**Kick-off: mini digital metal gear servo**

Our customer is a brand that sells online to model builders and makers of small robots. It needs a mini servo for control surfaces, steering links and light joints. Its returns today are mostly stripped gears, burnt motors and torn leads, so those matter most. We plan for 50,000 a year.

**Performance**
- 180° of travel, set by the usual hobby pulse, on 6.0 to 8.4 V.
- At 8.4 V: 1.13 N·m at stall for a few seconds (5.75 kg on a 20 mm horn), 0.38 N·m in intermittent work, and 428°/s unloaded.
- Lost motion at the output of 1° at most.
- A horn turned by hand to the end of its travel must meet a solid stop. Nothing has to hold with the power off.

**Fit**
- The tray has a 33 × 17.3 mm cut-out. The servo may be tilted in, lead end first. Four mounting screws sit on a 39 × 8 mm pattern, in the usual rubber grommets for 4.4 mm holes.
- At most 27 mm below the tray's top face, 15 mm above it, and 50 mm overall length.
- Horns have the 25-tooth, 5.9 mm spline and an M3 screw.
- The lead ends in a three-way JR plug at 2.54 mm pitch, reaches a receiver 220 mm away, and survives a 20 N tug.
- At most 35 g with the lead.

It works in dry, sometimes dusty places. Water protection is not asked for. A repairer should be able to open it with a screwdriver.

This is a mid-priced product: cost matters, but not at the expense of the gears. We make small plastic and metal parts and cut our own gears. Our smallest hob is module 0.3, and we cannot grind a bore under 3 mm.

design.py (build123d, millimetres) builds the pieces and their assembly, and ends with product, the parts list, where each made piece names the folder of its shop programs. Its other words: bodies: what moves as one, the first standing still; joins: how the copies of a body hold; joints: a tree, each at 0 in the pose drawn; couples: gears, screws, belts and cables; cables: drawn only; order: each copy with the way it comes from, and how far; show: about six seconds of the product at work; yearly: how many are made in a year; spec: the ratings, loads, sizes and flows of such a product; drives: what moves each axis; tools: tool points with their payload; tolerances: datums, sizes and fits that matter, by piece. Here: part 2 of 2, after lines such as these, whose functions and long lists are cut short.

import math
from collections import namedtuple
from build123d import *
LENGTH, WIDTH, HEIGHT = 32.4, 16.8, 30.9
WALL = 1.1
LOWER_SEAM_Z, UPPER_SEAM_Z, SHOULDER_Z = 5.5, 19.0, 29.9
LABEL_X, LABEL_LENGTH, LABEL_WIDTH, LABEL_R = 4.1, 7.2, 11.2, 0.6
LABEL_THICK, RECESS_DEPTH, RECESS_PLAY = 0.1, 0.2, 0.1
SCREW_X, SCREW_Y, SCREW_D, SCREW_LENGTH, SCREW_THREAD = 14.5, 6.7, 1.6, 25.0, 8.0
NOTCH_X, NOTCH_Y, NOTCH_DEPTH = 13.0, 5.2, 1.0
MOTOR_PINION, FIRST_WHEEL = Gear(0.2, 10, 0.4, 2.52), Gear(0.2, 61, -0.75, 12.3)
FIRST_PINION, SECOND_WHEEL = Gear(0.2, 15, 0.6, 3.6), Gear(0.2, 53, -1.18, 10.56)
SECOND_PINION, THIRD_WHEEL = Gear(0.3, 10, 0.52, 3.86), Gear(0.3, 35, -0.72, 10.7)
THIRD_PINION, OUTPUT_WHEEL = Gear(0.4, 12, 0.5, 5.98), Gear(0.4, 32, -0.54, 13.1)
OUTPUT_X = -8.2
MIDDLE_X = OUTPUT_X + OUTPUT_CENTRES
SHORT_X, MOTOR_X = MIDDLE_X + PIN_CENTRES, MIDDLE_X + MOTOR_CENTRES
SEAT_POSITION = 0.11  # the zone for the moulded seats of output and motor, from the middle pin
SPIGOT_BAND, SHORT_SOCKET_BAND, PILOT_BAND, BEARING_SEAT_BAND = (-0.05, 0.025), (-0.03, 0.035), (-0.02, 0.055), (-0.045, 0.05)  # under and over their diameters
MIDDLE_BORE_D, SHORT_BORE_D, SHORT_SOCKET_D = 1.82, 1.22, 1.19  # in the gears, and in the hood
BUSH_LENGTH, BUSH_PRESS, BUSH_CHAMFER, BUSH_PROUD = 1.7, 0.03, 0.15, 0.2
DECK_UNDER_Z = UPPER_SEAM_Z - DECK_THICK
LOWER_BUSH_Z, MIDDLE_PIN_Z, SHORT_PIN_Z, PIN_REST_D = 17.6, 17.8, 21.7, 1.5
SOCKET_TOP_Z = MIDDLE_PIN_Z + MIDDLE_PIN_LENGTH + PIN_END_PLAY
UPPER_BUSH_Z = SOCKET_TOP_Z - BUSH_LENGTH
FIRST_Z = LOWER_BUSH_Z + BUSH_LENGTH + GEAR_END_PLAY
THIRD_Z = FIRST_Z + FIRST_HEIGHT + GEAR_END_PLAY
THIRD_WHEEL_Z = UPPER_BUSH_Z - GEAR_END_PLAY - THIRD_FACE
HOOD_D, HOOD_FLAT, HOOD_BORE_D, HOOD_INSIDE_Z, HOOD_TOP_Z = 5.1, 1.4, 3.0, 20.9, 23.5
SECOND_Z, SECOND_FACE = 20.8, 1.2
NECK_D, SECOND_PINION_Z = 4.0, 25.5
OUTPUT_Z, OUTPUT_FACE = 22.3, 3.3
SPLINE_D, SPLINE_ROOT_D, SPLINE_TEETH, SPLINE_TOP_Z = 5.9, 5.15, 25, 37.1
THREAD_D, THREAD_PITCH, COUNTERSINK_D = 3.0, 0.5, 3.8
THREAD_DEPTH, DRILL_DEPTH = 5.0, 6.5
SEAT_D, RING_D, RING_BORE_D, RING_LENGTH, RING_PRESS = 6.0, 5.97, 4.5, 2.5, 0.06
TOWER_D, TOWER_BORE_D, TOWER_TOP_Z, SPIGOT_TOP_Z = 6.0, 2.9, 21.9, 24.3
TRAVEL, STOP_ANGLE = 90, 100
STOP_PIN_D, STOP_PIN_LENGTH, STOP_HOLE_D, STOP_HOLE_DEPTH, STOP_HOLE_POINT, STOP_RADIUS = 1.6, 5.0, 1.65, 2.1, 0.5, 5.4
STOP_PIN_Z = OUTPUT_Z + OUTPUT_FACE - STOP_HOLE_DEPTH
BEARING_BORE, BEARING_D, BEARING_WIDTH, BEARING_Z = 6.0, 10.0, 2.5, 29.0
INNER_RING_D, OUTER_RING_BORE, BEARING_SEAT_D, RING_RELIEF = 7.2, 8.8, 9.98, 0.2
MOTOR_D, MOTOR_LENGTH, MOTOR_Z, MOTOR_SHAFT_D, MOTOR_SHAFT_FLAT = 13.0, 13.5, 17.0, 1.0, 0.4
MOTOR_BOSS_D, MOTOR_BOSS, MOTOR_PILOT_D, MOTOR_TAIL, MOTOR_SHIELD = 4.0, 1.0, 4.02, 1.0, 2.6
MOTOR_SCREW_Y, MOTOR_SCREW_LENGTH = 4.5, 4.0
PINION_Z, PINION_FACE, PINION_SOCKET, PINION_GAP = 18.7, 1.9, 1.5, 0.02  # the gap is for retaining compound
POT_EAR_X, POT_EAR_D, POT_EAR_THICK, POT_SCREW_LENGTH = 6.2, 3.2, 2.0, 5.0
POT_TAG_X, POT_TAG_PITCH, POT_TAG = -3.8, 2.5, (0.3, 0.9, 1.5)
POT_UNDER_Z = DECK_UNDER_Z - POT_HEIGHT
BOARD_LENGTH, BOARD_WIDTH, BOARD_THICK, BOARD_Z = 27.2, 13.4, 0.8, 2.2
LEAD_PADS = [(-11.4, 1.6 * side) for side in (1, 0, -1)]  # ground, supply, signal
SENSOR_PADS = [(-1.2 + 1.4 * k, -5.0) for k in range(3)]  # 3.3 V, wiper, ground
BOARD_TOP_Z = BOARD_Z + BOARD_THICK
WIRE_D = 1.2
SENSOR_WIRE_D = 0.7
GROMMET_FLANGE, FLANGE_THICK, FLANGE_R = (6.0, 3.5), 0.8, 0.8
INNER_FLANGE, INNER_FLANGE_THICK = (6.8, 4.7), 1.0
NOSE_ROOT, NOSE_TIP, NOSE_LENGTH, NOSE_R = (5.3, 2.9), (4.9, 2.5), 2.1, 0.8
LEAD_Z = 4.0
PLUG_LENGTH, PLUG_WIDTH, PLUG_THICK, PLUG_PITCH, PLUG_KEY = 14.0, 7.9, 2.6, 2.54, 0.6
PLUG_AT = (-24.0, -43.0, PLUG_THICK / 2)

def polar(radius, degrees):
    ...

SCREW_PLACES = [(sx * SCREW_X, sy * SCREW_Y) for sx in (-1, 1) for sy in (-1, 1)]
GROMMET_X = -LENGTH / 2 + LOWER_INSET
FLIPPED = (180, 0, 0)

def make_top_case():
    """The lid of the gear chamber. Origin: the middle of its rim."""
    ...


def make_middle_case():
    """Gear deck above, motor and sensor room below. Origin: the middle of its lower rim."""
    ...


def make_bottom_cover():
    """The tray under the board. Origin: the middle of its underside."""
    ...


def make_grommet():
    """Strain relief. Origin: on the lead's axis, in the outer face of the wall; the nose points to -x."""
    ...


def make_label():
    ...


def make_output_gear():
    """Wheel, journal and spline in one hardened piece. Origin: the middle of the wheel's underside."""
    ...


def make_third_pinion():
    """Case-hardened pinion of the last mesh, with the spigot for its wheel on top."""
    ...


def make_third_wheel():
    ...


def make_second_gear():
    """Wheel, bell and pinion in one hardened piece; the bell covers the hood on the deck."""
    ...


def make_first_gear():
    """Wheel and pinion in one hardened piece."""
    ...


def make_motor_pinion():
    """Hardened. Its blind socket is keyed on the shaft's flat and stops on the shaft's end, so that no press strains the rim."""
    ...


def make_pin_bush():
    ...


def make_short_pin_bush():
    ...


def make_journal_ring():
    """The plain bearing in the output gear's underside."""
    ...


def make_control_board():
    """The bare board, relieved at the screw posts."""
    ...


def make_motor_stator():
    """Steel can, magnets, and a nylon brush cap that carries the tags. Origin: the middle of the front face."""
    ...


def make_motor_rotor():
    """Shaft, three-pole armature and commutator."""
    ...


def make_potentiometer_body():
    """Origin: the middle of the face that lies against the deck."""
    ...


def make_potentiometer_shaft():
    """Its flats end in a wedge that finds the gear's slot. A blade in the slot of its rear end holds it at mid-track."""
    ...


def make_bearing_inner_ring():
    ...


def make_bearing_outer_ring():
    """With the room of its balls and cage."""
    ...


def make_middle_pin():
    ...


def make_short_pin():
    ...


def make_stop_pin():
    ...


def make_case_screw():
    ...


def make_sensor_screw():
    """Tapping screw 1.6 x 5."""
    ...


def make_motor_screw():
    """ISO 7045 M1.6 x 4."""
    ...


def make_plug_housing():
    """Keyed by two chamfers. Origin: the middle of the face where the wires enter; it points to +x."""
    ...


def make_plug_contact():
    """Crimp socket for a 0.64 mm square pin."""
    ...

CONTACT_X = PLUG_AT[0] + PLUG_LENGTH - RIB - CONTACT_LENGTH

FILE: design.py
# The 250 mm ribbon as it lies round the servo: its middle wire, and its roll (0 flat, 90 on edge with brown on top)
LEAD_PATH = [(-24.5, 0.2, 3.4, 40), (-32, 0.7, 2.4, 80), (-40, -0.2, 1.9, 90), (-45.5, -7, 1.9, 90), (-42, -18, 1.9, 90), (-30, -24, 1.9, 90), (-17, -25.3, 1.9, 90), (-5, -24, 1.9, 90),
             (12, -20, 2.0, 90), (23.5, -12, 2.6, 90), (26.1, -1.5, 3.0, 85), (22.9, 7.7, 3.0, 80), (17.5, 13.5, 3.0, 80), (9, 17, 3.0, 90), (-4, 17.5, 3.5, 90), (-17, 11.5, 5.5, 100),
             (-25.1, 0.6, 6.7, 115), (-28.1, -8.8, 6.7, 115), (-31, -21, 6.0, 115), (-34.5, -31, 3.5, 130), (-33, -39.5, 1.9, 155)]


def lead_wire(side):
    """The way of one wire from its pad to its contact; side is 1 for brown, 0 for red, -1 for orange."""
    pad, out = LEAD_PADS[1 - side], (-1, 0, 0)
    nose_x, inner_x = GROMMET_X - FLANGE_THICK - NOSE_LENGTH, GROMMET_X + WALL + INNER_FLANGE_THICK
    inward = tuple(Vector(inner_x - pad[0], side * WIRE_D - pad[1], 0).normalized())
    way = [((*pad, BOARD_TOP_Z + WIRE_D / 2), inward), ((inner_x, side * WIRE_D, LEAD_Z), out), ((nose_x, side * WIRE_D, LEAD_Z), out)]
    centres = [Vector(nose_x, 0, LEAD_Z), *(Vector(p[:3]) for p in LEAD_PATH), Vector(PLUG_AT)]
    for before, centre, after, (*_, roll) in zip(centres, centres[1:], centres[2:], LEAD_PATH):
        heading = ((centre - before).normalized() + (after - centre).normalized()).normalized()
        flat = heading.cross(Vector(0, 0, 1)).normalized()
        across, upward = polar(side * WIRE_D, roll)
        way.append((tuple(centre + flat * across + flat.cross(heading) * upward), tuple(heading)))
    way += [((x, PLUG_AT[1] + side * PLUG_PITCH, PLUG_AT[2]), (1, 0, 0)) for x in (PLUG_AT[0], CONTACT_X)]
    return [["case", list(point), list(heading)] for point, heading in way]


# The sensor's wires lie one above the other in a loop, so that the board can be drawn out with them on
SENSOR_LOOP = [((-5.5, 5.0, 5.8), (1, 0, 0)), ((-1.8, -0.5, 6.8), (0, -1, 0))]  # the lowest wire
SENSOR_BEND_Z, SENSOR_LOOP_PITCH = 5.6, 0.9


def sensor_wire(k):
    """From a tag of the potentiometer round the loop to its pad."""
    tag = Vector(OUTPUT_X + POT_TAG_X, (k - 1) * POT_TAG_PITCH, POT_UNDER_Z - POT_TAG[2])
    lift, across, down = Vector(0, 0, k * SENSOR_LOOP_PITCH), Vector(*polar(1, 65 - 20 * k)), Vector(0, 0, -1)
    bend = tag + (across + down) * (tag.Z - SENSOR_BEND_Z - lift.Z)
    way = [(tag, down), (bend, across), *[(lift + place, heading) for place, heading in SENSOR_LOOP], ((*SENSOR_PADS[k], BOARD_TOP_Z), down)]
    return [["case", list(point), list(heading)] for point, heading in way]


if __name__ == "__main__":
    bush, case_screw, motor_screw, contact = make_pin_bush(), make_case_screw(), make_motor_screw(), make_plug_contact()
    assembly = Compound(children=[
        Location((0, 0, LOWER_SEAM_Z)) * make_middle_case(),  # Middle case-1
        Location((0, 0, UPPER_SEAM_Z)) * make_top_case(),  # Top case-1
        Location((0, 0, 0)) * make_bottom_cover(),  # Bottom cover-1
        Location((LABEL_X, 0, HEIGHT - RECESS_DEPTH)) * make_label(),  # Label-1
        Location((GROMMET_X, 0, LEAD_Z)) * make_grommet(),  # Grommet-1
        *[Location((x, y, NOTCH_DEPTH), FLIPPED) * case_screw for x, y in SCREW_PLACES],  # Case screw
        Location((OUTPUT_X, 0, OUTPUT_Z)) * make_output_gear(),  # Output gear-1
        Location((OUTPUT_X - STOP_RADIUS, 0, STOP_PIN_Z)) * make_stop_pin(),  # Stop pin-1
        Location((OUTPUT_X, 0, BEARING_Z)) * make_bearing_inner_ring(),  # Bearing inner ring-1
        Location((OUTPUT_X, 0, BEARING_Z)) * make_bearing_outer_ring(),  # Bearing outer ring-1
        Location((OUTPUT_X, 0, TOWER_TOP_Z)) * make_journal_ring(),  # Journal ring-1
        Location((MIDDLE_X, 0, THIRD_Z), (0, 0, 180 / THIRD_PINION.teeth)) * make_third_pinion(),  # Third pinion-1
        Location((MIDDLE_X, 0, THIRD_WHEEL_Z)) * make_third_wheel(),  # Third wheel-1
        Location((SHORT_X, 0, SECOND_Z)) * make_second_gear(),  # Second gear-1
        Location((MIDDLE_X, 0, FIRST_Z)) * make_first_gear(),  # First gear-1
        Location((MIDDLE_X, 0, MIDDLE_PIN_Z)) * make_middle_pin(),  # Middle pin-1
        Location((SHORT_X, 0, SHORT_PIN_Z)) * make_short_pin(),  # Short pin-1
        Location((MIDDLE_X, 0, LOWER_BUSH_Z)) * bush,  # Pin bush-1
        Location((MIDDLE_X, 0, SOCKET_TOP_Z), FLIPPED) * bush,  # Pin bush-2
        Location((SHORT_X, 0, SOCKET_TOP_Z), FLIPPED) * make_short_pin_bush(),  # Short pin bush-1
        Location((MOTOR_X, 0, PINION_Z)) * make_motor_pinion(),  # Motor pinion-1
        Location((MOTOR_X, 0, MOTOR_Z)) * make_motor_stator(),  # Motor stator-1
        Location((MOTOR_X, 0, MOTOR_Z)) * make_motor_rotor(),  # Motor rotor-1
        *[Location((MOTOR_X, side * MOTOR_SCREW_Y, UPPER_SEAM_Z)) * motor_screw for side in (-1, 1)],  # Motor screw
        Location((OUTPUT_X, 0, DECK_UNDER_Z)) * make_potentiometer_body(),  # Potentiometer body-1
        Location((OUTPUT_X, 0, DECK_UNDER_Z)) * make_potentiometer_shaft(),  # Potentiometer shaft-1
        Location((OUTPUT_X + POT_EAR_X, 0, POT_UNDER_Z), FLIPPED) * make_sensor_screw(),  # Sensor screw-1
        Location((0, 0, BOARD_Z)) * make_control_board(),  # Control board-1
        Location(PLUG_AT) * make_plug_housing(),  # Plug housing-1
        *[Location((CONTACT_X, PLUG_AT[1] + side * PLUG_PITCH, PLUG_AT[2])) * contact for side in (1, 0, -1)],  # Plug contact
    ])

CASE_BLACK = "#2b2b2e plastic"
MOTOR = "brushed DC motor 13 x 15, 8.4 V, 14500 rpm free, 5.1 Ohm, 5 mN m per A, bonded NdFeB magnets"
SENSOR = "rotary potentiometer 5 kOhm, 9 mm, 220 degrees"
BEARING = "ball bearing MR106 6x10x2.5"
PLUG = "JR servo plug, 3 way, 2.54 mm, 3 A"
ABOVE, BELOW = [0, 0, 1], [0, 0, -1]
STALL_TORQUE, HORN_RADIUS = 1.13, 20.0


def hinge(name, x, z, **more):
    return {"name": name, "type": "hinge", "on": "case", "moves": name, "at": [x, 0, z], "axis": [0, 0, 1], **more}


def seat(x, z, diameter, band, **more):
    """The tolerances of a round seat of the gear train."""
    return {"at": [x + diameter / 2, 0, z], "size": list(band), **more}


def case_tolerances(base, bush_z, *seats):
    """Datums: the upper seam, the socket of the middle pin's bush, and the output's seat, which comes first."""
    return {"datums": [[0, (WIDTH - WALL) / 2, UPPER_SEAM_Z - base], [MIDDLE_X, 0, bush_z + BUSH_LENGTH / 2 - base], seats[0]["at"]], "features": list(seats)}


product = {
    "name": "Mini digital metal gear servo",
    "yearly": 50000,
    "pieces": {
        "Top case": {"folder": "top_case", "material": "PA6-GF30", "finish": CASE_BLACK},
        "Middle case": {"folder": "middle_case", "material": "PA6-GF30", "finish": CASE_BLACK},
        "Bottom cover": {"folder": "bottom_cover", "material": "PA6-GF30", "finish": CASE_BLACK},
        "Grommet": {"folder": "grommet", "material": "TPE", "finish": "black rubber"},
        "Label": {"folder": "label", "material": "PET", "finish": "#d6d2c6 plastic"},
        "Output gear": {"folder": "output_gear", "material": "stainless steel 420", "finish": "stainless steel",
                        "threads": [{"male": False, "d": THREAD_D, "pitch": THREAD_PITCH, "from": [0, 0, SPLINE_TOP_Z - OUTPUT_Z], "to": [0, 0, SPLINE_TOP_Z - OUTPUT_Z - THREAD_DEPTH]}]},
        "Third pinion": {"folder": "third_pinion", "material": "case-hardening steel 16MnCr5", "finish": "steel"},
        "Third wheel": {"folder": "third_wheel", "material": "alloy steel 42CrMo4", "finish": "steel"},
        "Second gear": {"folder": "second_gear", "material": "alloy steel 42CrMo4", "finish": "steel"},
        "First gear": {"folder": "first_gear", "material": "alloy steel 42CrMo4", "finish": "steel"},
        "Motor pinion": {"folder": "motor_pinion", "material": "alloy steel 42CrMo4", "finish": "steel"},
        "Pin bush": {"folder": "pin_bush", "material": "brass C360", "finish": "brass"},
        "Short pin bush": {"folder": "short_pin_bush", "material": "brass C360", "finish": "brass"},
        "Journal ring": {"folder": "journal_ring", "material": "brass C360", "finish": "brass"},
        "Control board": {"folder": "control_board", "material": "FR4", "finish": "green"},
        "Motor stator": {"bought": MOTOR, "material": "steel", "finish": "zinc steel", "grams": 5.2,
                         "threads": [{"male": False, "d": SCREW_D, "pitch": 0.35, "from": [0, y, 0], "to": [0, y, -MOTOR_SHIELD]} for y in (-MOTOR_SCREW_Y, MOTOR_SCREW_Y)]},
        "Motor rotor": {"bought": MOTOR, "material": "steel", "finish": "copper", "grams": 2.3},
        "Potentiometer body": {"bought": SENSOR, "material": "PBT-GF30", "finish": "black plastic", "grams": 0.7},
        "Potentiometer shaft": {"bought": SENSOR, "material": "acetal (POM)", "finish": "black plastic", "grams": 0.1},
        "Bearing inner ring": {"bought": BEARING, "material": "bearing steel 100Cr6", "finish": "steel", "grams": 0.18},
        "Bearing outer ring": {"bought": BEARING, "material": "bearing steel 100Cr6", "finish": "steel", "grams": 0.37},
        "Middle pin": {"bought": "hardened ground pin 1.8x12, 60 HRC", "material": "bearing steel 100Cr6", "finish": "steel"},
        "Short pin": {"bought": "hardened ground pin 1.2x8, 60 HRC", "material": "bearing steel 100Cr6", "finish": "steel"},
        "Stop pin": {"bought": "hardened ground pin 1.6x5, 60 HRC", "material": "bearing steel 100Cr6", "finish": "steel"},
        "Case screw": {"bought": "thread-forming screw for plastics 1.6x25, JCIS No. 0 pan head", "material": "bolt steel 23MnB4", "finish": "blackened steel",
                       "threads": [{"male": True, "d": SCREW_D, "pitch": -0.6, "from": [0, 0, SCREW_THREAD - SCREW_LENGTH], "to": [0, 0, -SCREW_LENGTH]}]},
        "Sensor screw": {"bought": "TAPPING 1.6x5"},
        "Motor screw": {"bought": "ISO7045 M1.6x4"},
        "Plug housing": {"bought": PLUG, "material": "PA6", "finish": "black plastic", "grams": 0.2},
        "Plug contact": {"bought": PLUG, "material": "phosphor bronze", "finish": "gold", "grams": 0.06},
    },
    "bodies": {
        "case": ["Middle case-1"],
        "output": ["Output gear-1", "Stop pin-1", "Bearing inner ring-1", "Potentiometer shaft-1"],
        "third gear": ["Third pinion-1", "Third wheel-1"],
        "second gear": ["Second gear-1"],
        "first gear": ["First gear-1"],
        "rotor": ["Motor rotor-1", "Motor pinion-1"],
    },
    "joins": [
        ["Label-1", "Top case-1", "glue"],
        # The bushes bite into the nylon with a straight knurl; their seats are drawn plain
        ["Pin bush-1", "Middle case-1", "press"],
        ["Pin bush-2", "Top case-1", "press"],
        ["Short pin bush-1", "Top case-1", "press"],
        ["Short pin-1", "Middle case-1", "press"],
        ["Journal ring-1", "Middle case-1", "press"],
        ["Bearing outer ring-1", "Top case-1", "press"],
        # Retaining compound
        ["Stop pin-1", "Output gear-1", "glue"],
        ["Motor pinion-1", "Motor rotor-1", "glue"],
        # Ground to H6 and h6. The press closes the pinion's bore by 0.011 at most at its top, which leaves 0.009 of play on the pin
        ["Third wheel-1", "Third pinion-1", "press"],
        # Thread-locker
        ["Motor screw-1", "Motor stator-1", "glue"],
        ["Motor screw-2", "Motor stator-1", "glue"],
        ["Control board-1", "Motor stator-1", "solder"],
    ],
    "joints": [
        # The controller's range; the stop pin meets the lid 10 degrees beyond each end
        hinge("output", OUTPUT_X, BEARING_Z, range=[-TRAVEL, TRAVEL]),
        hinge("third gear", MIDDLE_X, THIRD_Z),
        hinge("second gear", SHORT_X, SECOND_PINION_Z),
        hinge("first gear", MIDDLE_X, FIRST_Z),
        hinge("rotor", MOTOR_X, MOTOR_Z),
    ],
    "couples": [
        {"follows": "third gear", "drive": "output", "ratio": -OUTPUT_WHEEL.teeth / THIRD_PINION.teeth, "between": ["Third pinion-1", "Output gear-1"]},
        {"follows": "second gear", "drive": "third gear", "ratio": -THIRD_WHEEL.teeth / SECOND_PINION.teeth, "between": ["Second gear-1", "Third wheel-1"]},
        {"follows": "first gear", "drive": "second gear", "ratio": -SECOND_WHEEL.teeth / FIRST_PINION.teeth, "between": ["First gear-1", "Second gear-1"]},
        {"follows": "rotor", "drive": "first gear", "ratio": -FIRST_WHEEL.teeth / MOTOR_PINION.teeth, "between": ["Motor pinion-1", "First gear-1"]},
    ],
    # At 8.4 V winding, fuse and bridge, 5.1 + 0.15 Ohm, pass 1.6 A: 8 mN m x 201.2 x 0.7 = 1.13 N m at stall, a third of it in intermittent duty.
    "drives": [{"joint": "output", "by": ["Motor stator-1", "Motor rotor-1"], "rated": 0.38, "peak": STALL_TORQUE, "speed": 428, "brake": False}],
    # A servo is sold by its stall torque, 11.5 kgf cm: 5.75 kg on a 20 mm horn at 8.4 V, for seconds only. It works with a third of that, 1.9 kg.
    # The user fits the horn; here the load stands on the spline
    "tools": [{"on": "Output gear-1", "at": [OUTPUT_X, 0, SPLINE_TOP_Z], "payload_kg": 5.75}],
    # Rail VIN: 6.0 to 8.4 V, 1.6 A at stall, from the receiver or pack, by the plug and the red and brown wires (26 AWG) to J1.
    # Rail VM: VIN through the resettable fuse F1, which holds 0.75 A (less when warm) and opens on a lasting stall or a short, with no help from U1.
    # Rail +3V3: 10 mA from regulator U2, for controller U1, the potentiometer and the thermistor.
    # Motor: H-bridge Q1 to Q4 on VM, with forward, reverse, brake and coast; no state of its two lines shorts the supply. The motor's tags are soldered through the board at M1.
    # Motor heat: thermistor RT1, bonded to the motor with thermal silicone, goes to U1's converter.
    # Position sensor: the potentiometer, by three wires to J2; its wiper goes to U1's converter.
    # Command: a pulse of 500 to 2500 us every 20 ms, by the orange wire and R1 to U1. R9 holds this input low while nothing drives the wire.
    # There is no holding brake, fan or stop button: cutting VIN stops the drive. U1's program, which is not part of this design, closes the loop and leaves 20 us
    # of coast between states. It brakes on target, after 2 s of stall, and before a reversal, which so stays under 2 A; from 70 C it cuts the duty back.
    "cables": [
        *[{"d": WIRE_D, "finish": colour, "through": lead_wire(side)} for side, colour in ((1, "#7a4028 plastic"), (0, "#b8232e plastic"), (-1, "#d4661e plastic"))],
        *[{"d": SENSOR_WIRE_D, "finish": colour, "through": sensor_wire(k)} for k, colour in enumerate(("red plastic", "yellow plastic", "black plastic"))],
    ],
    "order": [
        {"put": ["Middle case-1"]},
        # The three presses into the deck are made on an anvil, while the room under it is empty
        {"put": ["Pin bush-1", "Journal ring-1", "Short pin-1"], "from": ABOVE, "travel": 12},
        {"put": ["Potentiometer body-1", "Potentiometer shaft-1"], "from": BELOW, "travel": 25},
        {"put": ["Sensor screw-1"], "from": BELOW, "travel": 15},
        # The first gear slides in over the sill, and is held until its pin is through it
        {"put": ["First gear-1"], "from": [0, 1, 0], "travel": 16},
        {"put": ["Middle pin-1"], "from": ABOVE, "travel": 12},
        {"group": "motor", "steps": [{"put": ["Motor stator-1", "Motor rotor-1"]}, {"put": ["Motor pinion-1"], "from": ABOVE, "travel": 5}]},
        {"put": ["@motor"], "from": BELOW, "travel": 20},
        {"put": ["Motor screw-1", "Motor screw-2"], "from": ABOVE, "travel": 12},
        {"put": ["Second gear-1"], "from": ABOVE, "travel": 12},
        {"group": "output", "steps": [{"put": ["Output gear-1"]}, {"put": ["Stop pin-1"], "from": ABOVE, "travel": 16}]},
        # A blade from below holds the sensor's shaft at mid-track and backs it, while the gear is pushed down on the journal ring
        {"put": ["@output"], "from": ABOVE, "travel": 12},
        {"group": "third gear", "steps": [{"put": ["Third pinion-1"]}, {"put": ["Third wheel-1"], "from": ABOVE, "travel": 5}]},
        {"put": ["@third gear"], "from": ABOVE, "travel": 18},
        # The bearing is pressed into the lid by its outer ring. Pins, ring and teeth are greased, and the lid slides on without force
        {"group": "lid", "steps": [{"put": ["Top case-1"]}, {"put": ["Pin bush-2", "Short pin bush-1"], "from": BELOW, "travel": 14},
                                   {"put": ["Bearing inner ring-1", "Bearing outer ring-1"], "from": BELOW, "travel": 16}]},
        {"put": ["@lid"], "from": ABOVE, "travel": 22},
        # Board, grommet and plug come as one, on the lead that is threaded, soldered and glued in the grommet first
        {"put": ["Control board-1"], "from": BELOW, "travel": 8},
        {"put": ["Grommet-1"], "from": BELOW, "travel": 8},
        {"put": ["Plug housing-1", "Plug contact-1", "Plug contact-2", "Plug contact-3"], "from": ABOVE, "travel": 10},
        {"put": ["Bottom cover-1"], "from": BELOW, "travel": 10},
        {"put": ["Case screw-1", "Case screw-2", "Case screw-3", "Case screw-4"], "from": BELOW, "travel": 30},
        {"put": ["Label-1"], "from": ABOVE, "travel": 10},
    ],
    "tolerances": {
        "Middle case": case_tolerances(LOWER_SEAM_Z, LOWER_BUSH_Z,
                                       seat(OUTPUT_X, TOWER_TOP_Z + RING_LENGTH / 2 - LOWER_SEAM_Z, RING_BORE_D + RING_PRESS, SPIGOT_BAND, position=SEAT_POSITION),
                                       seat(MOTOR_X, MOTOR_Z + MOTOR_BOSS / 2 - LOWER_SEAM_Z, MOTOR_PILOT_D, PILOT_BAND, position=SEAT_POSITION),
                                       seat(SHORT_X, (SHORT_PIN_Z + HOOD_TOP_Z) / 2 - LOWER_SEAM_Z, SHORT_SOCKET_D, SHORT_SOCKET_BAND)),
        "Top case": case_tolerances(UPPER_SEAM_Z, UPPER_BUSH_Z,
                                    seat(OUTPUT_X, BEARING_Z + BEARING_WIDTH / 2 - UPPER_SEAM_Z, BEARING_SEAT_D, BEARING_SEAT_BAND, position=SEAT_POSITION)),
    },
    "show": [
        {"move": {"output": TRAVEL}, "seconds": 1},
        {"move": {"output": -TRAVEL}, "seconds": 1.8},
        {"move": {"output": -TRAVEL / 3}, "seconds": 0.8},
        {"move": {"output": TRAVEL / 3}, "seconds": 0.8},
        {"move": {"output": TRAVEL}, "seconds": 0.8},
        {"move": {"output": 0}, "seconds": 1},
    ],
    "spec": {
        "grams": 31,  # with the lead, whose wires weigh about 2
        "volts": 8.4,
        "mates": [["Output gear-1", "M3"]],
        "loads": [{"joint": "output", "newton_metres": STALL_TORQUE}, {"on": "Output gear-1", "newtons": 1000 * STALL_TORQUE / HORN_RADIUS, "way": [0, 1, 0], "at": [OUTPUT_X, 0, SPLINE_TOP_Z]}],
    },
}
